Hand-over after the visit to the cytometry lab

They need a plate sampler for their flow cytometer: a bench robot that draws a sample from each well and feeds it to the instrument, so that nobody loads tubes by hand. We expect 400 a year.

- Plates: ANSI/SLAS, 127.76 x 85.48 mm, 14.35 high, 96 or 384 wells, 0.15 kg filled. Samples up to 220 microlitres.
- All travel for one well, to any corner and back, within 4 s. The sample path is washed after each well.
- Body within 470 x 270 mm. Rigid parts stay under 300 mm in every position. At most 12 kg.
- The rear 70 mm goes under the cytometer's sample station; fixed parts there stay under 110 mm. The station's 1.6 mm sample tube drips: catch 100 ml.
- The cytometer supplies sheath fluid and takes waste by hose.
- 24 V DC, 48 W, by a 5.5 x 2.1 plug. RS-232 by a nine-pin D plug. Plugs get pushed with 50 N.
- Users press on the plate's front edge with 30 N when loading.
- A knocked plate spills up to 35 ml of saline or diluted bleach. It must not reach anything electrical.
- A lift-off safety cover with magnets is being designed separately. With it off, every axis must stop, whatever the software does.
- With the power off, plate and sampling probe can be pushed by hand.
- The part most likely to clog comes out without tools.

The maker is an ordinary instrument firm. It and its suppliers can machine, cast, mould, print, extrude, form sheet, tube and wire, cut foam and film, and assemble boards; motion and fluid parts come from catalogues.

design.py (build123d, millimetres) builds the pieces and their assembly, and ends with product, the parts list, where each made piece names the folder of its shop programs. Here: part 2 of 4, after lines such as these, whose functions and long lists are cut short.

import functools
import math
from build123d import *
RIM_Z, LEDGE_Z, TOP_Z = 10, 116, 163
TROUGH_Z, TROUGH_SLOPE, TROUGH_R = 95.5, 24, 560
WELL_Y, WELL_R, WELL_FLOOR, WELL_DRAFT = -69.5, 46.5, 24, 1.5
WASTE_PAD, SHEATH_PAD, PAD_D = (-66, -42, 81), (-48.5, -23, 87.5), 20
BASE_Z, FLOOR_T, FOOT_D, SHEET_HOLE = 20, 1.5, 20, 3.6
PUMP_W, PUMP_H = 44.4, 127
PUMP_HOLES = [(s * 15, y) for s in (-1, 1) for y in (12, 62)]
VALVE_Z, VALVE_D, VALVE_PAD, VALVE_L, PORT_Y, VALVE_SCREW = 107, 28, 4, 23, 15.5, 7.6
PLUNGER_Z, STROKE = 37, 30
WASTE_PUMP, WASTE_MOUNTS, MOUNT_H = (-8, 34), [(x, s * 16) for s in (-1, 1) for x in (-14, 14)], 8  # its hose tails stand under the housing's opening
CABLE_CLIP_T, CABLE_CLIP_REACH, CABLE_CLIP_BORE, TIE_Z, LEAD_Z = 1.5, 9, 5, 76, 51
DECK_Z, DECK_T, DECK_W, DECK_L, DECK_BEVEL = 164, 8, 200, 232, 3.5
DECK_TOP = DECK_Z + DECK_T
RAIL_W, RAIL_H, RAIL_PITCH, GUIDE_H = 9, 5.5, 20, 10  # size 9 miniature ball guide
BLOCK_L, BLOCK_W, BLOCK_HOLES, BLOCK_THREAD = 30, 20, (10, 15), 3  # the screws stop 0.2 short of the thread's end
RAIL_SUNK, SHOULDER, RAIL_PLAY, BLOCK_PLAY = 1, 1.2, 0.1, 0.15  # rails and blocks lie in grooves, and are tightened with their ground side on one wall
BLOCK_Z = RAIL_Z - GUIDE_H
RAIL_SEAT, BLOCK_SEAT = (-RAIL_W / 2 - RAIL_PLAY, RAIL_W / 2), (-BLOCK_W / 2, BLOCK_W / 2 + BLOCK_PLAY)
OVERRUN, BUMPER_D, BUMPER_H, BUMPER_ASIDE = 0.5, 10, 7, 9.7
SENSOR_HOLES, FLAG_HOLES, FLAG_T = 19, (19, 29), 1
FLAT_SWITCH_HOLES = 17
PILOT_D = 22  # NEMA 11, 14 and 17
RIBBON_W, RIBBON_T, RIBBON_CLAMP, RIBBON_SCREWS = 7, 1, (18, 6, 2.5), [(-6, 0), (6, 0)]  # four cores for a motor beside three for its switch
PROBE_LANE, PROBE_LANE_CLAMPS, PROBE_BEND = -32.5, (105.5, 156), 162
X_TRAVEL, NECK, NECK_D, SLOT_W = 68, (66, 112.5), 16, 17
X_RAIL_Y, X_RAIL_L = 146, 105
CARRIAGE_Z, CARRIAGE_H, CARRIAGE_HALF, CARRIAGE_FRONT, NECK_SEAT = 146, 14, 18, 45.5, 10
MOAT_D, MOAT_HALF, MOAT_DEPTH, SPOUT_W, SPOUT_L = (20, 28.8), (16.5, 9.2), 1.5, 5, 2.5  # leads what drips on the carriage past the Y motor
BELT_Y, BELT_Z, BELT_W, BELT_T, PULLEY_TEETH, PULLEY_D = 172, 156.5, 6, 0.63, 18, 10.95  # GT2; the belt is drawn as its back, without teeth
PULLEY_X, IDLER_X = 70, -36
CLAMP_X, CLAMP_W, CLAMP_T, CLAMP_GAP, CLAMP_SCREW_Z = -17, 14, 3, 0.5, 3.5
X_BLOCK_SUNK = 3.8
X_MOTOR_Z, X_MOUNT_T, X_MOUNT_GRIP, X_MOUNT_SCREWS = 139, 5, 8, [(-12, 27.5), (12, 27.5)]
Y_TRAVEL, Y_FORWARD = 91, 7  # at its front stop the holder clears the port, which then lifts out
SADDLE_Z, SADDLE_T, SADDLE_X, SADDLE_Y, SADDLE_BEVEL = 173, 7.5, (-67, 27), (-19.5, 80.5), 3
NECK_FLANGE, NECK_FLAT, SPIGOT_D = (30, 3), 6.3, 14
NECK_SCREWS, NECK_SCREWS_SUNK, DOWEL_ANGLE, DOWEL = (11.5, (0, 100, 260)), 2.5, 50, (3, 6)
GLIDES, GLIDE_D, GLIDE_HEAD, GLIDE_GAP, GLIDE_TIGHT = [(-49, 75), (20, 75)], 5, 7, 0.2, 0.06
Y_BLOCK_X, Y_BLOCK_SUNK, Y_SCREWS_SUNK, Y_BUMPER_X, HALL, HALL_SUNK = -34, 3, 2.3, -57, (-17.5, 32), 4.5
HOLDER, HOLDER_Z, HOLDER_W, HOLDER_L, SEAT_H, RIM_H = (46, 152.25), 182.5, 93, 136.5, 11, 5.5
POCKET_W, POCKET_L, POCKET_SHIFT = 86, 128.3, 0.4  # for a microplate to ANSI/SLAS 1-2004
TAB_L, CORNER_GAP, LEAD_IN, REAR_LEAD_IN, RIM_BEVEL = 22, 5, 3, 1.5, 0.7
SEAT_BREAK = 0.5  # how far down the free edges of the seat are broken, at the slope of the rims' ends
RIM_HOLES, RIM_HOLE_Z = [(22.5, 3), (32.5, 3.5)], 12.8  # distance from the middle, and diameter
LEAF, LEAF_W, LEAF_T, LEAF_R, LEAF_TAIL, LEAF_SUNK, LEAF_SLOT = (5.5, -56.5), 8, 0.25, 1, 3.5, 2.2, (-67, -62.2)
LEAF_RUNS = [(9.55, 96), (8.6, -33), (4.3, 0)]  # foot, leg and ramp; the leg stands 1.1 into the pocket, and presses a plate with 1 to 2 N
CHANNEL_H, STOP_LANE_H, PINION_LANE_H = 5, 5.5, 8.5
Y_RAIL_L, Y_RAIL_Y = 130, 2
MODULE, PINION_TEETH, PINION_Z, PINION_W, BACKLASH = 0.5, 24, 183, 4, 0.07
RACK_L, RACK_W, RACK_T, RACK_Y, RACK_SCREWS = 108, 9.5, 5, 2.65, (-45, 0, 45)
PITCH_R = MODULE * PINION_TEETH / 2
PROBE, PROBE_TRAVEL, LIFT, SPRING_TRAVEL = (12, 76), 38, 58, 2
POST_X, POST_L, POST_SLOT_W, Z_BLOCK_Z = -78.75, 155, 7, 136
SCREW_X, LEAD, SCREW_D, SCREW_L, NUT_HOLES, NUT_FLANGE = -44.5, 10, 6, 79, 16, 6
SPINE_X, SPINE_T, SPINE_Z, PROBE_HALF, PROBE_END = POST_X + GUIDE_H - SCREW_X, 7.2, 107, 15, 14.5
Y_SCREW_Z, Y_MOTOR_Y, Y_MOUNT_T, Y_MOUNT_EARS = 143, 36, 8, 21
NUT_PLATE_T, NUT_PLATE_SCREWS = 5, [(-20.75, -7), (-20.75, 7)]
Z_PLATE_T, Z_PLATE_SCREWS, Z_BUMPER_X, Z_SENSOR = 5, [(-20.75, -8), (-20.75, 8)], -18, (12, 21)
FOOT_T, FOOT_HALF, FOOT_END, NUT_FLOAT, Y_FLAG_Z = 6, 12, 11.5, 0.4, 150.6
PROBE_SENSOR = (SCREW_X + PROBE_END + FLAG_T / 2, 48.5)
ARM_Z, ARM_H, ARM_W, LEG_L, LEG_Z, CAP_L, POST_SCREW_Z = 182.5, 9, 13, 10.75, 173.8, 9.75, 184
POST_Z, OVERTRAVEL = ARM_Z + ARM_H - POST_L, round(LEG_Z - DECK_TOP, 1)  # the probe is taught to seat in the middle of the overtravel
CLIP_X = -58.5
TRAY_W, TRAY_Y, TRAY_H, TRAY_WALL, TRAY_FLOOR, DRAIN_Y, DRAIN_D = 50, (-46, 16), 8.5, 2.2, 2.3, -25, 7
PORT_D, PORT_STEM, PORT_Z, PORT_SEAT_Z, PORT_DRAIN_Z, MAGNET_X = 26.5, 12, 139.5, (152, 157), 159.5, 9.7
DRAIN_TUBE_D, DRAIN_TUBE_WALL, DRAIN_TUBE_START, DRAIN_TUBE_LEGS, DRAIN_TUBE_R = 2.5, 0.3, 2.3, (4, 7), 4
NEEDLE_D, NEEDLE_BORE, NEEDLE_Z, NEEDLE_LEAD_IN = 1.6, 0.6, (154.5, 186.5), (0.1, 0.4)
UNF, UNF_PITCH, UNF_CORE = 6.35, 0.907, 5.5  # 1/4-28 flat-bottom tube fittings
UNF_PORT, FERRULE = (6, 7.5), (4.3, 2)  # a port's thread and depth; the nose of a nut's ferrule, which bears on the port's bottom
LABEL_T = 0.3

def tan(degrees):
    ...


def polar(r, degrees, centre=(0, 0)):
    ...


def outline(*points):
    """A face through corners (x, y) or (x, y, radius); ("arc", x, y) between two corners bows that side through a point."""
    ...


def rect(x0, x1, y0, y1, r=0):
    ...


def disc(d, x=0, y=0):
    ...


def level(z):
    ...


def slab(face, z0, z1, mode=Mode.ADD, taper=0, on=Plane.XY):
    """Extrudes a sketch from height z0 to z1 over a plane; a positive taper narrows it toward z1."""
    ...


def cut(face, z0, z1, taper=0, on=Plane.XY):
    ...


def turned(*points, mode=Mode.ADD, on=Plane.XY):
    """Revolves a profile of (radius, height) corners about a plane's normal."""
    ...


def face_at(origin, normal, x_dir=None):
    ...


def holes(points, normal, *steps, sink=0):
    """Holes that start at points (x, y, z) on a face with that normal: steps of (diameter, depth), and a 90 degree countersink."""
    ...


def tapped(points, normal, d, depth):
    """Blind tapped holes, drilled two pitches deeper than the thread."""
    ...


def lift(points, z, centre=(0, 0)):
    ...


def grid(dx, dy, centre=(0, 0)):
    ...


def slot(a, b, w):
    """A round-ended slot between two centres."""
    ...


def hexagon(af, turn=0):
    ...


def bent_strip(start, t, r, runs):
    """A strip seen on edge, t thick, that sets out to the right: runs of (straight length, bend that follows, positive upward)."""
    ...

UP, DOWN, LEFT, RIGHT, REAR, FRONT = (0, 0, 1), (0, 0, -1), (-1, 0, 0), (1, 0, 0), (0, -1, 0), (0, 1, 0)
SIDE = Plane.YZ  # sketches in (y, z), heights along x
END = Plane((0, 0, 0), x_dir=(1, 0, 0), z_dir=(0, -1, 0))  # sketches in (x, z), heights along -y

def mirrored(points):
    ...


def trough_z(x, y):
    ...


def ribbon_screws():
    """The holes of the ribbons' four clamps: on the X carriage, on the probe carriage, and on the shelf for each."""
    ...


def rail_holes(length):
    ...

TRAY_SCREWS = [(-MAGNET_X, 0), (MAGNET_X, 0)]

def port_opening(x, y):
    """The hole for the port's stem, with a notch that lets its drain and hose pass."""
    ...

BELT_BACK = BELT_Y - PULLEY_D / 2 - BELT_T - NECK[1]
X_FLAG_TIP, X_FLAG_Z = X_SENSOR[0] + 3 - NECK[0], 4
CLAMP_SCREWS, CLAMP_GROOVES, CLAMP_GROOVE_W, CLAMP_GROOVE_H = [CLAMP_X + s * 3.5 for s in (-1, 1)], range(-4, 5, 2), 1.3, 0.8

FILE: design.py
def neck_socket():
    """A round seat with a flat, against which a set screw draws the neck; the flat's corners are relieved."""
    r, relief = NECK_D / 2, 2.2
    return (disc(NECK_D) & rect(-NECK_FLAT, r + 1, -r - 1, r + 1)) + slot((relief - NECK_FLAT, -5.5), (relief - NECK_FLAT, 5.5), 2 * relief)


def moat():
    """Lies under the slot's edges and round a collar on the neck's socket, and is open only to a spout at the rear."""
    (collar, outside), (x, y) = MOAT_D, MOAT_HALF
    return rect(-x, x, -y, y, 2.2) + disc(outside) + rect(-SPOUT_W / 2, SPOUT_W / 2, -CARRIAGE_HALF - SPOUT_L, 0) - disc(collar)


def make_x_carriage():
    half, step, x0, x1 = CARRIAGE_HALF, BLOCK_Z - CARRIAGE_Z, CLAMP_X - CLAMP_W / 2, CLAMP_X + CLAMP_W / 2
    block_y, spout = X_RAIL_Y - NECK[1], [(SPOUT_W / 2 + 1.5, -half - SPOUT_L), (SPOUT_W / 2 + 1.5 + SPOUT_L, -half, 4.2)]
    with BuildPart() as carriage:
        slab(outline((-half, -half, 3), *mirrored(spout), *spout, (half, -half, 3), (half, CARRIAGE_FRONT, 1), (x1, CARRIAGE_FRONT, 4.2), (x1, BELT_BACK), (x0, BELT_BACK), (x0, CARRIAGE_FRONT - 3, 2), (-half, CARRIAGE_FRONT - 9, 5)), 0, CARRIAGE_H)
        cut(moat(), CARRIAGE_H - MOAT_DEPTH, CARRIAGE_H)
        cut(outline((-30, half), (30, half), (30, BELT_BACK), (x1, BELT_BACK), (x1, CARRIAGE_FRONT), (-30, CARRIAGE_FRONT)), step + SHOULDER, CARRIAGE_H)  # the fillet at the belt's lug ends at this step
        cut(rect(-30, 30, *(block_y + side for side in BLOCK_SEAT)), step, CARRIAGE_H)
        cut(neck_socket(), CARRIAGE_H - NECK_SEAT, CARRIAGE_H)
        holes([(0, 0, 0)], DOWN, (PILOT_D + 0.03, 2.2), (6, CARRIAGE_H))
        holes(lift(grid(26, 26), CARRIAGE_H), UP, (6, 5.5), (3.4, CARRIAGE_H))
        holes(lift(grid(*BLOCK_HOLES, (0, block_y)), 0), DOWN, (6, X_BLOCK_SUNK), (3.4, step))
        tapped(lift(ribbon_screws()[0], 0, (-NECK[0], -NECK[1])), DOWN, 2.5, 4.7)
        holes([(half, 0, CARRIAGE_H - NECK_SEAT / 2)], RIGHT, (4, half - 6))
        tapped([(x, BELT_BACK, CLAMP_SCREW_Z) for x in CLAMP_SCREWS], FRONT, 3, 5.5)
        tapped([(X_FLAG_TIP - x, CARRIAGE_FRONT, X_FLAG_Z) for x in FLAG_HOLES], FRONT, 2.5, 4.7)
    return carriage.part


def make_belt_clamp():
    """A plate with ribs at the belt's pitch, which go between its teeth and squeeze its back by a fifth."""
    belt = BELT_Z - CARRIAGE_Z
    with BuildPart() as clamp:
        slab(rect(-CLAMP_W / 2, CLAMP_W / 2, 0, CARRIAGE_H, 1), 0, CLAMP_T + CLAMP_GAP)
        cut(rect(-CLAMP_W, CLAMP_W, belt - BELT_W / 2 - 0.5, CARRIAGE_H), CLAMP_T, CLAMP_T + CLAMP_GAP)
        for x in CLAMP_GROOVES:
            cut(slot((x, belt - BELT_W / 2 + 0.2), (x, CARRIAGE_H + 2), CLAMP_GROOVE_W), CLAMP_T - CLAMP_GROOVE_H, CLAMP_T)
        holes([(x - CLAMP_X, CLAMP_SCREW_Z, 0) for x in CLAMP_SCREWS], DOWN, (3.4, CLAMP_T + CLAMP_GAP))
    return clamp.part


def make_x_motor_mount():
    high = DECK_Z - X_MOTOR_Z
    with BuildPart() as mount:
        slab(rect(-22, 22, -21, 33, 3), 0, high)
        cut(rect(-30, 30, -30, 22), X_MOUNT_T, high)
        holes([(0, 0, 0)], DOWN, (PILOT_D + 0.1, X_MOUNT_T))
        holes(lift(grid(31, 31), X_MOUNT_T), UP, (3.4, X_MOUNT_T), sink=6.8)
        for x, y in X_MOUNT_SCREWS:  # slots to tension the belt
            cut(slot((x - 1.5, y), (x + 1.5, y), 6.6), 0, high - X_MOUNT_GRIP)
            cut(slot((x - 1.5, y), (x + 1.5, y), 3.5), 0, high)
    return mount.part


# ================================================================ plate Y
def neck_screws():
    return [polar(NECK_SCREWS[0], a) for a in NECK_SCREWS[1]]


NECK_PLAY, NECK_BORE, NECK_GROOVE = 0.02, 6, (15.2, 4)
DOWEL_AT, DOWEL_TIGHT, DOWEL_PLAY, DOWEL_SLIDE = polar(NECK_SCREWS[0], DOWEL_ANGLE), 0.02, 0.02, 0.4
NECK_L = SADDLE_Z - (CARRIAGE_Z + CARRIAGE_H - NECK_SEAT)


def make_neck():
    """The hollow post that carries the saddle through the deck's slot. Its flat clocks it and lets a lead pass, its groove takes the set screw, and the motor's shaft runs free in it."""
    (d, t), r, spigot = NECK_FLANGE, (NECK_D - NECK_PLAY) / 2, (SPIGOT_D - NECK_PLAY) / 2
    groove, (low, high) = NECK_GROOVE[0] / 2, (NECK_SEAT / 2 - NECK_L + s * NECK_GROOVE[1] / 2 for s in (-1, 1))
    with BuildPart() as neck:
        turned((0, -NECK_L), (r - 0.5, -NECK_L), (r, 0.5 - NECK_L), (r, low), (groove, low), (groove, high), (r, high), (r, 0), (d / 2, 0), (d / 2, t), (spigot, t), (spigot, SADDLE_T - 0.4), (spigot - 0.4, SADDLE_T), (0, SADDLE_T))
        holes([(0, 0, SADDLE_T)], UP, (NECK_BORE, NECK_L + SADDLE_T))
        cut(rect(-d, -NECK_FLAT, -d, d), -NECK_L, t)
        holes(lift(neck_screws(), t), UP, (3, t))
        holes([(*DOWEL_AT, t)], UP, (DOWEL[0] - DOWEL_TIGHT, t))
    return neck.part


def make_saddle():
    (x0, x1), (y0, y1), t = SADDLE_X, SADDLE_Y, SADDLE_T
    with BuildPart() as saddle:
        slab(outline((x0, 0), (x1, 0), (x1, t - SADDLE_BEVEL), (x1 - SADDLE_BEVEL, t), (x0 + SADDLE_BEVEL, t), (x0, t - SADDLE_BEVEL)), -y0, -y1, on=END)
        holes([(0, 0, 0)], DOWN, (NECK_FLANGE[0] + 0.4, NECK_FLANGE[1]), (SPIGOT_D, t))
        holes(lift(neck_screws(), t), UP, (6, NECK_SCREWS_SUNK), (3.4, t))
        cut(slot(*(polar(NECK_SCREWS[0] + s * DOWEL_SLIDE, DOWEL_ANGLE) for s in (-1, 1)), DOWEL[0] + DOWEL_PLAY), 0, t)  # the dowel only clocks it
        holes(lift(GLIDES, t), UP, (GLIDE_D, t))
        cut(rect(*(Y_BLOCK_X + side for side in BLOCK_SEAT), -17.4, 17.4, 2.2), t - Y_BLOCK_SUNK, t)  # its left wall keeps the rack from closing on the pinion
        holes(lift(grid(*BLOCK_HOLES[::-1], (Y_BLOCK_X, 0)), 0), DOWN, (6, Y_SCREWS_SUNK), (3.4, t))
        cut(rect(HALL[0] - 6.5, HALL[0] + 6.5, HALL[1] - 14.5, HALL[1] + 14.5, 3.2), 0, HALL_SUNK)
        cut(slot(HALL, (HALL[0] + 4, 0), 7), 0, NECK_FLANGE[1])  # way for the Hall switch's lead
        holes([(HALL[0], HALL[1] + s * FLAT_SWITCH_HOLES / 2, t) for s in (-1, 1)], UP, (2.5, t))
        holes([(Y_BUMPER_X, 0, t)], UP, (3, t))
    return saddle.part


GLIDE_ENDS = DECK_TOP + GLIDE_GAP - SADDLE_Z - SADDLE_T, HOLDER_Z - GLIDE_GAP - SADDLE_Z - SADDLE_T


def make_glide():
    """Stands through the saddle, just clear of deck and holder, and takes a hand's press off the guides; the origin is under its head."""
    (low, top), r, head = GLIDE_ENDS, (GLIDE_D + GLIDE_TIGHT) / 2, GLIDE_HEAD / 2
    with BuildPart() as glide:
        turned((0, low), (r - 0.4, low), (r, low + 0.7), (r, 0), (head, 0), (head, top - 0.8), (head - 0.8, top), (0, top))
    return glide.part


HOLDER_DX, HOLDER_DY = NECK[0] - HOLDER[0], NECK[1] - HOLDER[1]  # where the neck stands under the holder
RACK_X, RACK_SCREW_X = HOLDER_DX + PITCH_R, 4.8


def holder_rims():
    """The rims round the plate, each with the way it runs and its ends at the seat: (way, start, end, inner face, outer face, height of the lead-in)."""
    x, y, px = HOLDER_W / 2, HOLDER_L / 2, POCKET_W / 2
    ends = [("x", -x + CORNER_GAP, x - CORNER_GAP, POCKET_SHIFT + s * POCKET_L / 2, s * y, lead_in) for s, lead_in in ((-1, REAR_LEAD_IN), (1, LEAD_IN))]
    return ends + [("y", *sorted((e * (y - CORNER_GAP), e * (y - TAB_L - 3))), s * px, s * x, LEAD_IN) for s in (-1, 1) for e in (-1, 1)]


def rail_groove(x, y0, y1):
    """The groove of the holder's rail, widened at both ends so that the rail's corners lie free."""
    return rect(*(x + side for side in RAIL_SEAT), y0 + 1, y1 - 1) + rect(x - 12, x + 12, y0, y0 + 7, 3.2) + rect(x - 12, x + 12, y1 - 7, y1, 3.2)


def make_holder():
    x, y, top, lean = HOLDER_W / 2, HOLDER_L / 2, SEAT_H + RIM_H, RIM_H * tan(30)
    foot, toe = SEAT_H - SEAT_BREAK, SEAT_BREAK * tan(30)
    with BuildPart() as holder:
        slab(rect(-x, x, -y, y, 1), 0, SEAT_H)
        seat = holder.faces().sort_by(Axis.Z)[-1]
        chamfer(seat.edges(), toe, SEAT_BREAK, reference=seat)
        for way, a, b, inner, outer, lead_in in holder_rims():
            ease, bevel = math.copysign(lead_in * tan(30), outer), math.copysign(RIM_BEVEL, outer)
            section = outline((inner, foot), (outer, foot), (outer, top - RIM_BEVEL), (outer - bevel, top), (inner + ease, top), (inner, top - lead_in))
            along = outline((a - toe, foot), (b + toe, foot), (b - lean, top), (a + lean, top))
            add(slab(section, -100, 100, Mode.PRIVATE, on=SIDE if way == "x" else END) & slab(along, -100, 100, Mode.PRIVATE, on=END if way == "x" else SIDE))
        for across, d in RIM_HOLES:
            holes([(s * across, -y, RIM_HOLE_Z) for s in (-1, 1)], REAR, (d, 5))
        rail, rear = HOLDER_DX + Y_BLOCK_X, HOLDER_DY - Y_FORWARD
        cut(rect(rail - 12, rail + 12, 4 - y, y - 1, 3.2), 0, CHANNEL_H - RAIL_SUNK)
        cut(rail_groove(rail, 4 - y, y - 1), 0, CHANNEL_H)
        cut(rect(HOLDER_DX - 7.5, RACK_X + RACK_W - MODULE, RACK_Y - RACK_L / 2 - 3.5, RACK_Y + RACK_L / 2 + 3.5, 3.2), 0, CHANNEL_H)  # its wall backs the rack
        cut(slot((HOLDER_DX, rear - 2), (HOLDER_DX, HOLDER_DY + Y_TRAVEL + 2), 12), 0, PINION_LANE_H)
        cut(slot((HOLDER_DX + Y_BUMPER_X, rear + OVERRUN), (HOLDER_DX + Y_BUMPER_X, HOLDER_DY + Y_TRAVEL - OVERRUN), BUMPER_D + 2 * OVERRUN), 0, STOP_LANE_H)
        cut(rect(LEAF[0] - LEAF_W / 2 - 1.6, LEAF[0] + LEAF_W / 2 + 1.6, *LEAF_SLOT, 1.6), 0, top)  # for the plate spring
        cut(rect(LEAF[0] - LEAF_W / 2 - 0.2, LEAF[0] + LEAF_W / 2 + 0.2, LEAF_SLOT[0] + 2, LEAF[1] + LEAF_TAIL + 2, 1.6), 0, LEAF_SUNK)
        tapped([(*LEAF, LEAF_SUNK)], DOWN, 2.5, 5.5)
        holes([(HOLDER_DX + HALL[0], HOLDER_DY + HALL[1], 0)], DOWN, (6.1, 3))
        holes([(rail, Y_RAIL_Y + k, CHANNEL_H) for k in rail_holes(Y_RAIL_L)], DOWN, (3, 4.45), (2.5, 5.2))  # flat-bottomed, so that the seat stays whole over them
        holes([(RACK_X + RACK_SCREW_X, RACK_Y + k, CHANNEL_H) for k in RACK_SCREWS], DOWN, (2.5, 3.7), (2.05, 4.5))
    return holder.part


def make_plate_spring():
    """A leaf that rises through the holder's rear rim. A plate slides down its ramp, and is pressed against the front rim; the origin is on the screw."""
    with BuildPart() as leaf:
        slab(bent_strip((-LEAF_TAIL, 0), LEAF_T, LEAF_R, LEAF_RUNS), -LEAF_W / 2, LEAF_W / 2, on=SIDE)
        holes([(0, 0, 0)], DOWN, (CLIP_HOLE, LEAF_T))
    return leaf.part


HUB_D, HUB_L = 10, 3.6


def make_pinion():
    """Involute teeth of 20 degrees under a hub with a set screw."""
    base, tip, root = PITCH_R * math.cos(math.radians(20)), PITCH_R + MODULE, PITCH_R - 1.25 * MODULE
    involute = lambda r: math.degrees(math.sqrt(r * r - base * base) / base - math.acos(base / r))
    half = lambda r: 90 / PINION_TEETH - math.degrees(BACKLASH / 2 / PITCH_R) + involute(PITCH_R) - involute(max(r, base))
    points = []
    for a in (k * 360 / PINION_TEETH for k in range(PINION_TEETH)):
        points += [polar(root, a - half(base)), polar(base, a - half(base)), ("arc", *polar(PITCH_R, a - half(PITCH_R))), polar(tip, a - half(tip)), ("arc", *polar(tip, a)),
                   polar(tip, a + half(tip)), ("arc", *polar(PITCH_R, a + half(PITCH_R))), polar(base, a + half(base)), polar(root, a + half(base))]
    with BuildPart() as pinion:
        slab(outline(*points), 0, PINION_W)
        slab(disc(HUB_D), PINION_W, PINION_W + HUB_L)
        holes([(0, 0, 0)], DOWN, (5, PINION_W + HUB_L))
        holes([(-HUB_D / 2, 0, PINION_W + HUB_L / 2)], LEFT, (2, 4))
    return pinion.part


RACK_GAPS = 67


def make_rack():
    """Its pitch line is x = 0, with a gap at y = 0."""
    pitch, gap = math.pi * MODULE, lambda x: math.pi * MODULE / 4 + BACKLASH / 2 - x * tan(20)
    with BuildPart() as rack:
        slab(rect(-MODULE, RACK_W - MODULE, -RACK_L / 2, RACK_L / 2), 0, RACK_T)
        tooth_gap = lambda y: outline((-1, y - gap(-1)), (1.25 * MODULE, y - gap(1.25 * MODULE)), (1.25 * MODULE, y + gap(1.25 * MODULE)), (-1, y + gap(-1)))
        extrude([tooth_gap((k - RACK_GAPS // 2) * pitch) for k in range(RACK_GAPS)], amount=RACK_T, dir=UP, mode=Mode.SUBTRACT)
        holes([(RACK_SCREW_X, y, 0) for y in RACK_SCREWS], DOWN, (2.9, RACK_T), sink=5.7)
    return rack.part


# ================================================================ probe stage
PROBE_FLAG_TIP = PROBE_SENSOR[1] - 2.5 - PROBE[1]
Z_FLAG_TIP = Z_SENSOR[1] + 3


def make_probe_carriage():
    """An angle: its arm hangs on the Y block, its spine carries the Z block, each against a shoulder. The origin is on the Z screw, level with the spine's foot."""
    high, inner = BLOCK_Z - SPINE_Z, SPINE_X + SPINE_T
    back, top = SPINE_X - SHOULDER, high + SHOULDER
    with BuildPart() as carriage:
        slab(outline((back, 0), (inner, 0), (inner, high - SPINE_T), (PROBE_END, high - SPINE_T), (PROBE_END, top), (back, top)), -PROBE_HALF, PROBE_HALF, on=END)
        cut(rect(*BLOCK_SEAT, -PROBE_HALF, PROBE_HALF), high, top)
        cut(rect(back, SPINE_X, *BLOCK_SEAT), 0, top)
        holes(lift(grid(*BLOCK_HOLES[::-1]), high), UP, (3.4, SPINE_T))
        holes([(SPINE_X, y, z) for y, z in grid(*BLOCK_HOLES[::-1], (0, Z_BLOCK_Z - SPINE_Z))], LEFT, (3.4, SPINE_T))
        tapped(lift(Z_PLATE_SCREWS, 0), DOWN, 3, 6)
        tapped([(x, -PROBE_HALF, Y_SCREW_Z - SPINE_Z + z) for x, z in NUT_PLATE_SCREWS], REAR, 3, 6)
        tapped([(PROBE_END, PROBE_FLAG_TIP + y, Y_FLAG_Z - SPINE_Z) for y in FLAG_HOLES], RIGHT, 2.5, 4.7)
    return carriage.part


def make_nut_plate():
    with BuildPart() as plate:
        slab(outline((SPINE_X, -11, 2), (12, -11, 2), (12, 5, 2), (6, BLOCK_Z - Y_SCREW_Z, 2), (SPINE_X, BLOCK_Z - Y_SCREW_Z, 2)), 0, NUT_PLATE_T)
        holes([(0, 0, 0)], DOWN, (SCREW_D + 1, NUT_PLATE_T))
        holes([(s * NUT_HOLES / 2, 0, 0) for s in (-1, 1)], DOWN, (2.9, NUT_PLATE_T))
        holes(lift(NUT_PLATE_SCREWS, 0), DOWN, (3.4, NUT_PLATE_T))
    return plate.part


def make_y_motor_mount():
    top, ear = DECK_Z - Y_SCREW_Z, Y_MOUNT_EARS + 4
    with BuildPart() as mount:
        slab(outline((-15.5, -15.5, 2), (15.5, -15.5, 2), (15.5, top - 6, 2.2), (ear, top - 6), (ear, top), (-ear, top), (-ear, top - 6), (-15.5, top - 6, 2.2)), 0, Y_MOUNT_T)
        holes([(0, 0, 0)], DOWN, (PILOT_D + 0.1, Y_MOUNT_T))
        holes(lift(grid(23, 23), 0), DOWN, (5, 2.8), (2.9, Y_MOUNT_T))
        holes([(s * Y_MOUNT_EARS, top, Y_MOUNT_T / 2) for s in (-1, 1)], FRONT, (3.4, 6))
    return mount.part


def make_z_motor_plate():
    (x, y), ear = Z_SENSOR, PROBE_LANE_CLAMPS[0] - PROBE[1] + 3.5
    with BuildPart() as plate:
        slab(outline((SPINE_X, -PROBE_HALF, 2), (15, -PROBE_HALF, 2), (15, y - 4, 4.2), (x + 13.5, y - 4, 2), (x + 13.5, ear, 2), (x - 13.5, ear, 2), (x - 13.5, PROBE_HALF, 4.2), (SPINE_X, PROBE_HALF, 2)), 0, Z_PLATE_T)
        holes([(0, 0, 0)], DOWN, (PILOT_D + 0.1, Z_PLATE_T))
        holes(lift(grid(23, 23), 0), DOWN, (2.9, Z_PLATE_T))
        holes(lift(Z_PLATE_SCREWS, 0), DOWN, (3.4, Z_PLATE_T))
        holes(lift([(Z_BUMPER_X, 0), *((x + k * SENSOR_HOLES / 2, y) for k in (-1, 1))], 0), DOWN, (3, Z_PLATE_T))
        holes(lift(ribbon_screws()[1], 0, (-SCREW_X, -PROBE[1])), DOWN, (2.5, Z_PLATE_T))
    return plate.part


POST_HOLES = [POST_Z + POST_L / 2 + z for z in rail_holes(POST_L)]


def make_post_foot():
    """An angle that ties the post's lower end to the Z nut. The origin is on the screw, level with the post's end."""
    x, top = POST_X - SCREW_X, POST_HOLES[1] - POST_Z + 5
    with BuildPart() as foot:
        slab(outline((x - FOOT_T, -FOOT_T), (FOOT_END, -FOOT_T), (FOOT_END, 0), (x, 0), (x, top), (x - FOOT_T, top)), -FOOT_HALF, FOOT_HALF, on=END)
        holes([(0, 0, 0)], UP, (10 + 2 * NUT_FLOAT, FOOT_T))  # the nut finds its place on the screw, and is tightened last
        holes([(0, s * NUT_HOLES / 2, 0) for s in (-1, 1)], UP, (2.5 + 2 * NUT_FLOAT, FOOT_T))
        holes(lift(Z_PLATE_SCREWS, 0), UP, (5, FOOT_T))  # lets a key reach the motor plate's screws
        holes([(x - FOOT_T, 0, z - POST_Z) for z in POST_HOLES[:2]], LEFT, (3, FOOT_T))
        tapped([(FOOT_END, Z_FLAG_TIP - y, -FOOT_T / 2) for y in FLAG_HOLES], RIGHT, 2.5, 4.7)
    return foot.part


PLUG_TIGHT = 0.04


def make_post_plug():
    """Fills one of the post's open screw holes, flush with both faces; the origin is on the post's back."""
    r = (6 + PLUG_TIGHT) / 2
    return round_part((0, 0), (1.7, 0), (1.7, RAIL_WEB), (r - 0.2, RAIL_WEB), (r, RAIL_WEB + 0.4), (r, RAIL_H), (0, RAIL_H))


# ================================================================ arm, probe and port
ARM_ROOT, POST_SEAT = POST_X + RAIL_H - 0.5 - PROBE[0], (RAIL_W + RAIL_PLAY) / 2
SEAT_T, SEAT_D, SEAT_BACK, SEAT_PLAY, SPRING_ROOF, CAP_CHAMFER, ARM_CHAMFER = 1.5, 11.1, 6.5, 0.05, 7.8, 1, 0.5


def seat_outline(w=0):
    """The probe holder's flange, made w wider: its square back keeps it from turning in the arm."""
    r = SEAT_D / 2 + w
    return outline((0, -r), ("arc", r, 0), (0, r), (-SEAT_BACK - w, r, 2.15 + w), (-SEAT_BACK - w, -r, 2.15 + w))


def make_arm():
    """The origin is on the needle, level with the arm's underside."""
    half = ARM_W / 2
    with BuildPart() as arm:
        slab(outline((ARM_ROOT, -half), (0, -half), ("arc", half, 0), (0, half), (ARM_ROOT, half)), 0, ARM_H)
        chamfer([e for e in arm.faces().sort_by(Axis.Z)[-1].edges() if e.center().X > ARM_ROOT + 1], ARM_CHAMFER)
        slab(rect(ARM_ROOT, ARM_ROOT + LEG_L, -half, half), LEG_Z - ARM_Z, 0)
        cut(rect(ARM_ROOT - 1, ARM_ROOT + 0.5, -POST_SEAT, POST_SEAT), LEG_Z - ARM_Z, ARM_H)
        tapped([(ARM_ROOT + 0.5, 0, POST_SCREW_Z - ARM_Z)], LEFT, 3, 7)
        tapped([(CLIP_X - PROBE[0], 0, ARM_H)], UP, 2.5, 5.5)
        cut(seat_outline(SEAT_PLAY), 0, SEAT_T + SPRING_TRAVEL)
        holes([(0, 0, 0)], DOWN, (11, SPRING_ROOF), (8.5, ARM_H))  # room for the probe's spring
    return arm.part

def make_post_cap():
    """The origin is on the clamping screw, on the post's back."""
    back, top = RAIL_H - 1 - CAP_L, ARM_Z + ARM_H - POST_SCREW_Z
    with BuildPart() as cap:
        slab(rect(back, RAIL_H - 1, -ARM_W / 2, ARM_W / 2), LEG_Z - POST_SCREW_Z, top)
        chamfer(cap.faces().sort_by(Axis.X)[0].edges(), CAP_CHAMFER)
        cut(rect(0, RAIL_H, -POST_SEAT, POST_SEAT), LEG_Z - POST_SCREW_Z, top)
        holes([(back, 0, 0)], LEFT, (6, 3), (3.4, CAP_L))
    return cap.part


CLIP_W, CLIP_T, CLIP_BACK, CLIP_FLAT, CLIP_LIP, CLIP_ANGLE, CLIP_HOLE = 8, 0.5, 5, 3.4, 3.6, 30, 2.8


def make_tube_clip():
    bend = (-CLIP_FLAT, 2 * CLIP_T)
    inner, outer = polar(CLIP_T, -90 - CLIP_ANGLE, bend), polar(2 * CLIP_T, -90 - CLIP_ANGLE, bend)
    with BuildPart() as clip:
        slab(outline((CLIP_BACK, 0), (CLIP_BACK, CLIP_T), (-CLIP_FLAT, CLIP_T), ("arc", *polar(CLIP_T, -90 - CLIP_ANGLE / 2, bend)), inner, polar(CLIP_LIP, 180 - CLIP_ANGLE, inner),
                     polar(CLIP_LIP, 180 - CLIP_ANGLE, outer), outer, ("arc", *polar(2 * CLIP_T, -90 - CLIP_ANGLE / 2, bend)), (-CLIP_FLAT, 0)), -CLIP_W / 2, CLIP_W / 2, on=SIDE)
        holes([(0, 0, 0)], DOWN, (CLIP_HOLE, CLIP_T))
    return clip.part


COLLAR_D, COLLAR_T, NUT_TIP, NUT_THREAD = 12.5, 3.5, 5, 6
BARREL_D, COLLAR_BORE, COLLAR_PLAY = 8.44, 8, 0.04  # the collar has play, for retaining compound
HEAD_D, HEAD_T, SHANK_D, SHANK_PLAY = 5.3, 2.5, 3, 0.05  # the needle's head


def make_probe_holder():
    """The origin is on the needle, level with the arm's underside. A 1/4-28 port, on whose bottom the nut clamps the needle's head."""
    top, r = ARM_H + COLLAR_T, (COLLAR_BORE - COLLAR_PLAY) / 2
    with BuildPart() as holder:
        slab(seat_outline(), 0, SEAT_T)
        turned((0, 0), (BARREL_D / 2, 0), (BARREL_D / 2, ARM_H), (r, ARM_H), (r, top - 0.3), (r - 0.3, top), (0, top))
        holes([(0, 0, top)], UP, (UNF, NUT_THREAD), (UNF_CORE, top - NUT_TIP + HEAD_T), (SHANK_D, top))
    return holder.part


def make_probe_collar():
    r = COLLAR_D / 2
    with BuildPart() as collar:
        turned((COLLAR_BORE / 2, 0), (r, 0), (r, COLLAR_T - 0.5), (r - 0.5, COLLAR_T), (COLLAR_BORE / 2, COLLAR_T))
    return collar.part


SPRING_D, SPRING_WIRE, SPRING_FREE = 10.5, 0.8, 8.9  # 5 N as fitted, 7 N on the port's seat


def make_probe_spring():  # the room that the coil fills as fitted
    with BuildPart() as spring:
        turned((SPRING_D / 2 - SPRING_WIRE, 0), (SPRING_D / 2, 0), (SPRING_D / 2, SPRING_ROOF - SEAT_T), (SPRING_D / 2 - SPRING_WIRE, SPRING_ROOF - SEAT_T))
    return spring.part


def make_needle():
    """Its tip is faced square, to seal on the seat's floor, and has a lead-in of 14 degrees."""
    (ease, high), r, bore, length = NEEDLE_LEAD_IN, NEEDLE_D / 2, NEEDLE_BORE / 2, NEEDLE_Z[1] - NEEDLE_Z[0]
    with BuildPart() as needle:
        turned((bore, 0), (r - ease, 0), (r, high), (r, length), (bore, length))
    return needle.part


def make_needle_head():
    """The needle butts on a step in it. Its shoulder sets the tip's height, and the sample tube's ferrule seals on its top."""
    r, shoulder = (SHANK_D - SHANK_PLAY) / 2, NUT_TIP - HEAD_T
    with BuildPart() as head:
        turned((0, 0), (r - 0.3, 0), (r, 0.3), (r, shoulder), (HEAD_D / 2, shoulder), (HEAD_D / 2, NUT_TIP), (0, NUT_TIP))
        holes([(0, 0, 0)], DOWN, (NEEDLE_D + 0.05, NEEDLE_Z[1] - ARM_Z), (NEEDLE_BORE, NUT_TIP))
    return head.part


def make_tray():
    half, (y0, y1), w = TRAY_W / 2, TRAY_Y, TRAY_WALL
    with BuildPart() as tray:
        slab(rect(-half, half, y0, y1, 1), 0, TRAY_H)
        cut(rect(w - half, half - w, y0 + w, y1 - w, 3.2), TRAY_FLOOR, TRAY_H)
        for shape in port_opening(0, 0):
            cut(shape, 0, TRAY_FLOOR)
        holes([(0, DRAIN_Y, 0)], DOWN, (DRAIN_D, TRAY_FLOOR))
        holes(lift(TRAY_SCREWS, TRAY_FLOOR), UP, (2.9, TRAY_FLOOR), sink=5.7)  # screws of magnetic stainless here draw the port's magnets
    return tray.part


PORT_SEAT, PORT_BORE, PORT_MOUTH, PORT_OUTLET_D = DECK_TOP + TRAY_FLOOR, 4, 11, 1
PORT_SEAT_D, SEAT_BORE, SEAT_MOUTH, SEAT_LEAD_IN = 4.04, 1.7, 3.5, (0.15, 0.5)  # pressed into the reamed port, the seat's bore closes to 1.66


def make_port():
    """The origin is where the flange sits in the tray. Inside: lead-in cone, wash chamber with a side drain, a floor 5 thick under the seat, which bears the ferrule's 200 N, and a 1/4-28 outlet."""
    top, low, r = TRAY_H - TRAY_FLOOR, PORT_Z - PORT_SEAT, PORT_STEM / 2
    with BuildPart() as port:
        turned((0, top - PORT_MOUTH / 2 / tan(30)), (PORT_MOUTH / 2, top), (PORT_D / 2 - 0.6, top), (PORT_D / 2, top - 0.6), (PORT_D / 2, 0), (r, 0), (r, low + 0.5), (r - 0.5, low), (0, low))
        holes([(0, 0, top)], UP, (PORT_BORE, top + PORT_SEAT - PORT_SEAT_Z[0]), (PORT_OUTLET_D, top - low))
        holes([(0, 0, low)], DOWN, (UNF, UNF_PORT[0]), (UNF_CORE, UNF_PORT[1]))
        holes(lift(TRAY_SCREWS, 0), DOWN, (4.1, 2))
        holes([(0, -r, PORT_DRAIN_Z - PORT_SEAT)], REAR, (DRAIN_TUBE_D + 0.1, r))
    return port.part


def make_port_seat():
    """Pressed in from above, so that it bears only the needle, which runs free in its bore and seals on its floor with 5.5 MPa."""
    high, stop, r, (ease, rise) = PORT_SEAT_Z[1] - PORT_SEAT_Z[0], NEEDLE_Z[0] - PORT_SEAT_Z[0], PORT_SEAT_D / 2, SEAT_LEAD_IN
    with BuildPart() as seat:
        turned((0, 0), (r - ease, 0), (r, rise), (r, high), (0, high))
        holes([(0, 0, high)], UP, (SEAT_BORE, high - stop), (NEEDLE_BORE, high), sink=SEAT_MOUTH)
    return seat.part


def make_drain_tube():
    """An elbow, so that its hose hangs beside the port's stem and passes the deck with it."""
    (a, b), r, wall = DRAIN_TUBE_LEGS, DRAIN_TUBE_R, disc(DRAIN_TUBE_D) - disc(DRAIN_TUBE_D - 2 * DRAIN_TUBE_WALL)
    with BuildPart() as tube:
        slab(wall, 0, a)
        revolve(level(a) * wall, axis=Axis((r, 0, a), FRONT), revolution_arc=90)
        slab(wall, 0, b, on=face_at((r, 0, a + r), RIGHT))
    return tube.part


COUPLER_L, COUPLER_D, COUPLER_WAIST, COUPLER_BORE = 28, 10, (11, 17), (1.7, 16)


def make_coupler():
    """A 1/4-28 port at each end, the inlet at the origin. It slides up the cytometer's 1.6 mm tube to a stop, and a nut clamps it there."""
    r, (a, b) = COUPLER_D / 2, COUPLER_WAIST
    with BuildPart() as coupler:
        turned((0, 0), (r - 0.5, 0), (r, 0.5), (r, a), (r - 1, a), (r - 1, b), (r, b), (r, COUPLER_L - 0.5), (r - 0.5, COUPLER_L), (0, COUPLER_L))
        holes([(0, 0, 0)], DOWN, (UNF, UNF_PORT[0]), (UNF_CORE, UNF_PORT[1]), (1, COUPLER_L))
        holes([(0, 0, COUPLER_L)], UP, (UNF, UNF_PORT[0]), (UNF_CORE, UNF_PORT[1]), COUPLER_BORE)
    return coupler.part


# ================================================================ blank labels
RATING_LABEL, DECK_LABELS, DECK_LABEL_Y = (77, 57), [(-75, 44), (-21.5, 61)], (210.5, 227)


def make_rating_label():
    with BuildPart() as label:
        slab(rect(-RATING_LABEL[0] / 2, RATING_LABEL[0] / 2, -RATING_LABEL[1] / 2, RATING_LABEL[1] / 2, 3), 0, LABEL_T)
    return label.part


def make_deck_label(length):
    with BuildPart() as label:
        slab(rect(-length / 2, length / 2, 0, DECK_LABEL_Y[1] - DECK_LABEL_Y[0], 2), 0, LABEL_T)
    return label.part


def make_warning_label():
    return make_deck_label(DECK_LABELS[0][1])


def make_caution_label():
    return make_deck_label(DECK_LABELS[1][1])


SLOPE = Plane((0, 0, TROUGH_Z), x_dir=(1, 0, 0), z_dir=(0, -tan(TROUGH_SLOPE), 1))  # lies on the nose's top, along its middle


def nose_label_outline():
    """The overlay round the two couplings, as it lies on the slope."""
    def on_slope(x, y):
        p = SLOPE.to_local_coords(Vector(x, y, trough_z(x, y)))
        return p.X, p.Y

    edge = outline((*on_slope(-93.5, -15), 2), ("arc", *on_slope(-79, -60)), (*on_slope(-42, -103), 1.2), ("arc", *on_slope(-52.5, -66)), (*on_slope(-39.5, -34.5), 1), (*on_slope(-53, -34.5), 4), (*on_slope(-60.5, -27), 4), (*on_slope(-60.5, -14), 2))
    x, y = on_slope(*WASTE_PAD[:2])
    return edge - slot((x, y - 1), (x, y + 1), PAD_D + 1.4)


def make_nose_label():
    with BuildPart() as label:
        slab(nose_label_outline(), -1, 12)
        ring = disc(2 * TROUGH_R, 0, TROUGH_R) - disc(2 * (TROUGH_R - LABEL_T), 0, TROUGH_R)
        slab(ring, 0, 130, Mode.INTERSECT, on=END)
    return label.part


WELL_LABEL, WELL_LABEL_Z = (37, 17), 73.5
WELL_LABEL_R = round(WELL_R + (WELL_LABEL_Z - WELL_FLOOR) * tan(WELL_DRAFT), 1)


def make_well_label():
    """Lies on the well's wall under the gutter; the origin is the middle of its back."""
    (width, height), r = WELL_LABEL, WELL_LABEL_R
    with BuildPart() as label:
        slab(rect(-width / 2, width / 2, -height / 2, height / 2, 1), -1, 6)
        slab(disc(2 * r, 0, r) - disc(2 * (r - LABEL_T), 0, r), -height, height, Mode.INTERSECT, on=END)
    return label.part


# ================================================================ bought parts
HEADS = {"ISO4762": {2.5: (4.5, 2.5), 3: (5.5, 3), 4: (7, 4)}, "ISO7380": {2.5: (4.7, 1.4), 3: (5.7, 1.65)},
         "ISO10642": {2.5: (5.6, 1.55), 3: (6.72, 1.86)}, "ISO7045": {2.5: (5, 2.1), 3: (5.6, 2.4)}}


@functools.cache
def make_screw(name):
    kind, size = name.split(",")[0].split(" M")
    d, length = map(float, size.split("x"))
    across, high = HEADS.get(kind, {}).get(d, (d, 0))
    r, top = across / 2, high if kind in ("ISO4762", "ISO7380", "ISO7045") else 0
    head = {"ISO4762": [(d / 2, 0), (r, 0), (r, 0.9 * high), (r - 0.1 * high, high)], "ISO7380": [(d / 2, 0), (r, 0), (r, 0.15 * high), ("arc", 0.78 * r, 0.62 * high), (0.42 * r, high)],
            "ISO7045": [(d / 2, 0), (r, 0), (r, 0.42 * high), ("arc", 0.86 * r, 0.76 * high), (0.58 * r, high)], "ISO10642": [(d / 2, -high), (r, 0)], "ISO4026": [(r, 0)]}[kind]
    with BuildPart() as screw:
        turned((0, -length), (0.38 * d, -length), (d / 2, 0.12 * d - length), *head, (0, top))
        if kind == "ISO7045":
            for sx, sy in ((0.45, 0.1), (0.1, 0.45)):
                cut(rect(-sx * d, sx * d, -sy * d, sy * d), top - 0.5 * high, top)
        else:
            cut(hexagon(d * {"ISO4762": 0.8, "ISO4026": 0.48}.get(kind, 0.62)), top - 0.55 * (high or d), top)
    return screw.part


def round_part(*points):
    with BuildPart() as part:
        turned(*points)
    return part.part


def ring(bore, outside, z0, z1):
    return round_part((bore / 2, z0), (outside / 2, z0), (outside / 2, z1), (bore / 2, z1))


def make_foot():
    return round_part((2.2, 0), (FOOT_D / 2, 0), (FOOT_D / 2 - 2, -RIM_Z), (4.2, -RIM_Z), (4.2, -4), (2.2, -4))


def make_bumper():
    return round_part((1.6, 0), (BUMPER_D / 2, 0), (BUMPER_D / 2, BUMPER_H), (3, BUMPER_H), (3, 3.5), (1.6, 3.5))


def make_rail(length):
    """Along x, standing on z = 0, with a ball groove in each flank."""
    half = RAIL_W / 2
    flank = [(half, 0), (half, 2.9), (half - 0.6, 3.7), (half, 4.5), (half, RAIL_H)]
    with BuildPart() as rail:
        slab(outline(*flank, *mirrored(flank)), -length / 2, length / 2, on=SIDE)
        holes([(x, 0, RAIL_H) for x in rail_holes(length)], UP, (6, 3.3), (3.5, RAIL_H))
    return rail.part


def make_block():
    half = RAIL_W / 2 + 0.03
    flank = [(half, RAIL_H + 0.1), (half, 4.5), (half - 0.6, 3.7), (half, 2.9), (half, 2), (BLOCK_W / 2, 2), (BLOCK_W / 2, GUIDE_H)]
    with BuildPart() as block:
        slab(outline(*flank, *mirrored(flank)), -BLOCK_L / 2, BLOCK_L / 2, on=SIDE)
        tapped(lift(grid(*BLOCK_HOLES), GUIDE_H), UP, 3, BLOCK_THREAD)
    return block.part


MOTORS = {17: (42, 38, 31, 3, 5), 14: (35, 28, 26, 3, 5), 11: (28, 32, 23, 2.5, SCREW_D)}  # NEMA size: square, length, hole pitch, thread, shaft


def make_stepper(size):
    """The face is z = 0, the shaft's side is up, and the plug lies toward +x."""
    square, length, pitch, thread, shaft = MOTORS[size]
    corners = lambda c: outline(*(p for k in range(4) for p in [tuple(Vector(square / 2, s * (square / 2 - c)).rotate(Axis.Z, 90 * k))[:2] for s in (-1, 1)]))
    with BuildPart() as motor:
        slab(corners(square / 7), -length, 0)
        for z0, z1 in ((-length, 8 - length), (-7, 0)):
            slab(corners(square / 20), z0, z1)
        slab(disc(PILOT_D), 0, 2)
        slab(rect(square / 2, square / 2 + 4, -6, 6), 1 - length, 7 - length)
        holes(lift(grid(pitch, pitch), 0), UP, (thread, 4.5))
        holes([(0, 0, 2)], UP, (shaft + 0.06, length - 2))
    return motor.part


def make_shaft(size, length, flat=0):
    """A stepper's shaft or lead screw, from its rear bearing; the flat faces -x."""
    d, back = MOTORS[size][4], 4.05 - MOTORS[size][1]
    with BuildPart() as shaft:
        turned((0, back), (d / 2, back), (d / 2, length - 0.4), (d / 2 - 0.4, length), (0, length))
        if flat:
            cut(rect(-d, 0.5 - d / 2, -d, d), length - flat, length)
    return shaft.part


def make_lead_nut():
    """The flange's seat is z = 0, its holes lie along x, and the body points down."""
    with BuildPart() as nut:
        slab(disc(21) & rect(-11, 11, -6.5, 6.5), 0, NUT_FLANGE)
        slab(disc(10), -6, 0)
        holes([(0, 0, NUT_FLANGE)], UP, (SCREW_D + 0.06, NUT_FLANGE + 6))
        holes([(s * NUT_HOLES / 2, 0, NUT_FLANGE) for s in (-1, 1)], UP, (2.5, NUT_FLANGE))
    return nut.part


def belt_wheel():
    slab(disc(PULLEY_D), -3.5, 3.5)
    extrude([disc(1.15, *polar(PULLEY_D / 2 - 0.2, 360 * k / PULLEY_TEETH)).moved(Pos(0, 0, -3.5)) for k in range(PULLEY_TEETH)], amount=7, dir=UP, mode=Mode.SUBTRACT)
    for z in (-4.5, 3.5):
        slab(disc(15), z, z + 1)


def make_pulley():
    with BuildPart() as pulley:
        belt_wheel()
        slab(disc(15), -10.5, -4.5)
        holes([(0, 0, 4.5)], UP, (5, 15))
        holes([(-7.5, 0, -7.5)], LEFT, (3, 6))
    return pulley.part


def make_idler():
    with BuildPart() as idler:
        belt_wheel()
        holes([(0, 0, 4.5)], UP, (5.06, 9))
    return idler.part


def make_idler_hub():
    top = DECK_Z - BELT_Z
    return round_part((1.55, -5.2), (3.5, -5.2), (3.5, -4.7), (2.5, -4.7), (2.5, 4.7), (3.5, 4.7), (3.5, top), (1.55, top))


def make_belt():
    with BuildPart() as belt:
        slab(slot((IDLER_X - PULLEY_X, 0), (0, 0), PULLEY_D + 2 * BELT_T), -BELT_W / 2, BELT_W / 2)
        cut(slot((IDLER_X - PULLEY_X, 0), (0, 0), PULLEY_D), -BELT_W / 2, BELT_W / 2)
    return belt.part


def make_slot_switch():
    """Stands on z = 0, with its holes along x and the vane's way along y."""
    with BuildPart() as switch:
        slab(rect(-12.3, 12.3, -3, 3, 1), 0, 2.5)
        slab(rect(-6, 6, -3, 3), 0, 10.8)
        cut(rect(-1.6, 1.6, -3, 3), 3, 10.8)
        holes([(s * SENSOR_HOLES / 2, 0, 0) for s in (-1, 1)], DOWN, (3.3, 2.5))
    return switch.part


def make_flat_switch():
    with BuildPart() as switch:
        slab(rect(-5.5, 5.5, -12.7, 12.7, 2.5), 0, 3)
        holes([(0, s * FLAT_SWITCH_HOLES / 2, 0) for s in (-1, 1)], DOWN, (2.8, 3))
    return switch.part


def make_pump_drive():
    """The face is y = 0 and looks toward -y."""
    half = PUMP_W / 2
    with BuildPart() as drive:
        slab(rect(-half, half, 0, 70), 0, 6)
        slab(rect(-half, half, 0, 46), 0, PUMP_H)
        slab(rect(-21, 21, 12, 54, 4), -46, -92, on=END)  # plunger motor
        slab(rect(-17, 17, VALVE_Z - 17, VALVE_Z + 17, 4), -46, -80, on=END)  # valve motor
        slab(rect(-half, half, 92, 104), 6, 86)  # driver
        cut(rect(-5.75, 5.75, 0, 14), PLUNGER_Z - STROKE - 5, 69.5)
        cut(rect(-9, 9, 3, 14), PLUNGER_Z - STROKE - 5, 69.5)
        slab(disc(VALVE_D - 2, 0, VALVE_Z), 0, VALVE_PAD, on=END)
        holes([(0, -VALVE_PAD, VALVE_Z)], REAR, (5.06, VALVE_PAD + 10))
        holes([(s * VALVE_SCREW, -VALVE_PAD, VALVE_Z + s * VALVE_SCREW) for s in (-1, 1)], REAR, (3.2, VALVE_PAD), (3, VALVE_PAD + 9))
        holes(lift(PUMP_HOLES, 0), DOWN, (3, 6))
    return drive.part


def make_plunger_carriage():
    with BuildPart() as carriage:
        slab(rect(-5.7, 5.7, 0, 13.95), -5, 5)
        slab(rect(-8.95, 8.95, 3.05, 13.95), -5, 5)
        holes([(0, 0, 0)], REAR, (3, 9))
    return carriage.part


def make_valve():
    """Its axis is z, the pump's face z = 0; 1/4-28 ports on four sides."""
    r = VALVE_D / 2
    with BuildPart() as valve:
        turned((0, VALVE_PAD), (r, VALVE_PAD), (r, VALVE_L - 0.5), (r - 0.5, VALVE_L), (0, VALVE_L))
        holes([(0, 0, 0)], DOWN, (10.06, VALVE_L - 3))
        holes([(0, 0, VALVE_L)], UP, (1.5, 1))
        holes([(s * VALVE_SCREW, s * VALVE_SCREW, 0) for s in (-1, 1)], DOWN, (3.2, VALVE_L))
        for way in (LEFT, RIGHT, REAR, FRONT):
            holes([(r * way[0], r * way[1], PORT_Y)], way, (UNF, 6), (1.5, 8 if way == REAR else r))
        slab(outline((-7.2, PORT_Y), (-6, PORT_Y), (-6, 20.5), (-0.6, 20.5), (-0.6, 19), (0.6, 19), (0.6, 21.6), (-7.2, 21.6)), -0.6, 0.6, Mode.SUBTRACT, on=SIDE)  # from the syringe to the rotor's centre
    return valve.part


def make_valve_plug():
    """Joins the syringe to one port. Its bypass groove, which at half a turn joins the rear valve's port line to the coupler line, is not drawn"""
    with BuildPart() as plug:
        slab(disc(10), VALVE_PAD + 0.05, VALVE_L - 3.05)
        cut(rect(-1, 1, -2.6, 2.6), 0, VALVE_PAD + 5.2)
        holes([(0, 5, PORT_Y)], FRONT, (1.5, 5.5))
        holes([(0, 0, VALVE_L - 3)], UP, (1.2, VALVE_L - 3 - PORT_Y))
    return plug.part


def make_valve_shaft():
    """The pump's output, with a blade that turns the valve's rotor."""
    with BuildPart() as shaft:
        slab(disc(5), -9.95, VALVE_PAD)
        slab(disc(5) & rect(-0.98, 0.98, -3, 3), VALVE_PAD, VALVE_PAD + 5)
    return shaft.part


def make_syringe_barrel():
    """Hangs from the origin, where it seals in the valve."""
    return round_part((0.4, 0), (UNF / 2, 0), (UNF / 2, -6.2), (5.5, -6.2), (5.5, -13), (4.7, -13), (4.7, -56), (2.3, -56), (2.3, -20), (0.4, -20))


def make_plunger():
    """The origin is on its screw, under the barrel."""
    top = VALVE_Z - VALVE_D / 2 + 6 - 20 - PLUNGER_Z
    with BuildPart() as plunger:
        turned((0, 0), (3, 0), (3, 4.6), (2, 5.4), (2, top - 6), (2.27, top - 6), (2.27, top), (0, top))
        slab(disc(8), -PORT_Y, 5, on=END)
        holes([(0, -5, 0)], REAR, (3.1, 25))
    return plunger.part


def knurled(d, z0, z1, count=20):
    slab(disc(d), z0, z1)
    extrude([disc(d / 12, *polar(d / 2 + d / 60, 360 * k / count)).moved(Pos(0, 0, z0)) for k in range(count)], amount=z1 - z0, dir=UP, mode=Mode.SUBTRACT)


def make_fitting(bored=True):
    """A 1/4-28 tube nut or blanking plug with a hexagon of 5/16 inch; the tip of its ferrule is the origin."""
    with BuildPart() as nut:
        slab(hexagon(7.94), 10, 15.5)
        turned((0, 10), (4.6, 10), (4.6, 14.6), (3.7, 15.5), (0, 15.5), mode=Mode.INTERSECT)
        turned((0, 0), (FERRULE[0] / 2, 0), (FERRULE[0] / 2, FERRULE[1]), (UNF / 2, FERRULE[1]), (UNF / 2, 10), (0, 10))
        if bored:
            holes([(0, 0, 15.5)], UP, (1.65, 15.5))
    return nut.part


def make_probe_nut():
    with BuildPart() as nut:
        knurled(9.4, 12, 18.5)
        turned((0, 0), (2.7, 0), (2.7, 2.9), (UNF / 2, 2.9), (UNF / 2, 12), (0, 12))
        holes([(0, 0, 18.5)], UP, (4.6, 2.5), (1.65, 18.5))
    return nut.part


SMALL_TAIL, LARGE_TAIL = (2.4, 1), (4.1, 2.4)  # ridge and bore, for hose of 1/16 and 1/8 inch inside


def barb(on, d, length):
    """A hose tail with three ridges, standing on a plane."""
    ridge = length / 4
    turned((0, 0), (d / 2 - 0.4, 0), *(p for k in (1, 2, 3) for p in ((d / 2 - 0.4, k * ridge), (d / 2, k * ridge))), (d / 2 - 0.6, length), (0, length), on=on)


def make_hose_adapter():
    """A 1/4-28 adapter with a hose tail; its tip is the origin."""
    with BuildPart() as adapter:
        slab(disc(UNF), 0, 7)
        slab(hexagon(7.94), 7, 10.5)
        barb(level(10.5), SMALL_TAIL[0], 4.5)
        holes([(0, 0, 0)], DOWN, (SMALL_TAIL[1], 15))
    return adapter.part


COUPLING_H, ELBOW_H, ELBOW_TAIL = 13, 16, 18


def make_coupling():
    """A panel-mount quick coupling that stands on z = 0; its latch lies toward +x."""
    with BuildPart() as body:
        slab(hexagon(15.9, 30), 0, 4)
        turned((0, -14), (6.35, -14), (6.35, 0), (7.6, 0), (7.6, COUPLING_H - 0.6), (7, COUPLING_H), (0, COUPLING_H))
        barb(face_at((0, 0, -14), DOWN), LARGE_TAIL[0], 9)
        holes([(0, 0, COUPLING_H)], UP, (8, 12.5), (LARGE_TAIL[1], 40))
        cut(rect(-9, 9, -5.5, 5.5), COUPLING_H - 2.6, COUPLING_H - 1.6)
        cut(rect(-9, 9, -4.4, 4.4), COUPLING_H - 1.6, COUPLING_H)  # leaves two lugs over the latch
    return body.part


def make_latch():
    z = COUPLING_H - 2.55
    with BuildPart() as latch:
        slab(rect(-7, 7, -5.4, 5.4), z, z + 0.9)
        slab(outline((7, z), (10.1, z, 0.4), (10.1, 7), (11, 7), (11, z + 0.9, 1.3), (7, z + 0.9)), -3.8, 3.8, on=END)
        slab(slot((-3, 6.5), (3, 6.5), 7), 10.1, 11, on=SIDE)  # thumb pad
        holes([(0.5, 0, COUPLING_H)], UP, (8, 4))
    return latch.part


def make_panel_nut(af, d, t):
    with BuildPart() as nut:
        slab(hexagon(af), 0, t)
        holes([(0, 0, t)], UP, (d, t))
    return nut.part


def make_elbow():
    """A quick-coupling plug: its stem points down from z = 0, its tail toward +x."""
    with BuildPart() as elbow:
        turned((0, -12), (2, -12), (2, -9.5), (3.2, -9), (3.95, -8.4), (3.95, -7.8), (2.75, -7.8), (2.75, -6), (3.95, -6), (3.95, -2.65), (3.3, -2.65), (3.3, -1.5), (3.95, -1.5), (3.95, 0), (6.5, 0), (6.5, ELBOW_H, 1.2), (0, ELBOW_H))
        slab(disc(6.6, 0, ELBOW_H / 2), 0, 8, on=SIDE)
        barb(face_at((7, 0, ELBOW_H / 2), RIGHT), 5, ELBOW_TAIL - 7)
        holes([(0, 0, -12)], DOWN, (2.4, 13.2 + ELBOW_H / 2))
        holes([(ELBOW_TAIL, 0, ELBOW_H / 2)], RIGHT, (2.2, ELBOW_TAIL))
    return elbow.part


def make_elbow_seal():
    with BuildPart() as seal:
        Torus(3.5, 0.75)
    return seal.part


def make_bulkhead():
    with BuildPart() as union:
        slab(hexagon(9.5), 1.2, 4.5)
        turned((0, -10), (3.175, -10), (3.175, 0), (6, 0), (6, 1.2), (0, 1.2))
        barb(face_at((0, 0, 4.5), UP), SMALL_TAIL[0], 7)
        barb(face_at((0, 0, -10), DOWN), SMALL_TAIL[0], 7)
        holes([(0, 0, 11.5)], UP, (SMALL_TAIL[1], 30))
    return union.part


def make_disc_filter():
    """A fluted Luer lock collar on one side, and a ribbed socket on the other."""
    ribs = [p for z in (7, 9.5, 12) for p in ((3.6, z), (4.8, z), (4.8, z + 1), (3.6, z + 1))]
    with BuildPart() as body:
        knurled(11, -14, -5, 12)
        turned((0, -19), (2.2, -19), (2.8, -14), (3.5, -5), (3.5, -3.5), (12, -2), (12, -1), (13.5, -1), (13.5, 1), (12, 1), (12, 2), (3.6, 3.5), *ribs, (3.6, 15), (2.6, 15), (2.2, 22), (0, 22))
        holes([(0, 0, 22)], UP, (2.4, 41))
    return body.part


def make_tee():
    with BuildPart() as tee:
        slab(rect(-5, 5, -5, 12, 1), 0, 3)
        slab(rect(-5, 5, -15, -5, 1), 0, 12)
        slab(rect(-4, 4, -6, -4), 0, 3)
        for way, (ridge, bore) in ((LEFT, SMALL_TAIL), (RIGHT, SMALL_TAIL), (UP, LARGE_TAIL)):
            start = (5 * way[0], -10, 12 if way == UP else 7)
            barb(face_at(start, way), ridge, 8)
            holes([tuple(s + 8 * w for s, w in zip(start, way))], way, (bore, 14))
        holes([(0, 0, 3)], UP, (3.3, 3))
    return tee.part


def make_waste_pump():
    """The hose tails point toward -x, and the motor toward +x."""
    with BuildPart() as pump:
        slab(rect(-18, 18, -20, 20, 3), 0, 2)
        slab(rect(-18, 4, -11, 11, 2), 2, 44)
        slab(rect(-18, 3, -12.5, 12.5, 3), 30, 48)
        slab(disc(24, 0, 16), 4, 44, on=SIDE)
        for y, (ridge, bore) in ((-7, LARGE_TAIL), (7, SMALL_TAIL)):
            barb(face_at((-18, y, 40), LEFT), ridge, 9)
        holes(lift(WASTE_MOUNTS, 2), UP, (3.3, 2))
    return pump.part


def make_mount(outside, high=MOUNT_H, d=3, deep=6, stud=6):
    """A rubber mount or a standoff: a stud below, a tapped hole above."""
    with BuildPart() as mount:
        slab(outside, 0, high)
        slab(disc(d), -stud, 0)
        holes([(0, 0, high)], UP, (d, deep))
    return mount.part


def make_cable_clip():
    """The screw is at the origin; the loop lies toward +x, and the leads pass along y."""
    r = CABLE_CLIP_BORE / 2 + 1
    with BuildPart() as clip:
        slab(outline((-4, -4, 3), (4, -4), (4, 4), (-4, 4, 3)), 0, CABLE_CLIP_T)
        slab(rect(3, CABLE_CLIP_REACH, -4, 4), 0.5, CABLE_CLIP_T)
        slab(disc(2 * r, CABLE_CLIP_REACH, r + 0.5), -4, 4, on=END)
        cut(disc(CABLE_CLIP_BORE, CABLE_CLIP_REACH, r + 0.5), -4, 4, on=END)
        holes([(0, 0, 0)], DOWN, (3.3, CABLE_CLIP_T))
    return clip.part


TIED_LEAD = -4.5  # from the standoff's axis


def make_cable_tie():
    """Goes round a housing standoff at the origin, and round a lead on its left flat."""
    r = 7 / math.sqrt(3)
    band = lambda w: outline(*(polar(r + 1.15 * w, a) for a in (-90, -30, 30, 90)), (TIED_LEAD - 1.1 - w, 1.2 + 0.6 * w), (TIED_LEAD - 1.1 - w, -1.2 - 0.6 * w))
    with BuildPart() as tie:
        slab(band(1), -1.25, 1.25)
        slab(rect(-2, 2, r, r + 3.5), -2.2, 2.2)
        cut(band(0), -3, 3)
    return tie.part


def make_ribbon_clamp():
    """Stands on z = 0 with its screws along x; the ribbons pass along y."""
    length, width, high = RIBBON_CLAMP
    with BuildPart() as clamp:
        slab(rect(-length / 2, length / 2, -width / 2, width / 2, 1.5), 0, high)
        cut(rect(-RIBBON_W / 2 - 0.2, RIBBON_W / 2 + 0.2, -width, width), 0, RIBBON_T)
        holes(lift(RIBBON_SCREWS, 0), DOWN, (2.8, high))
    return clamp.part
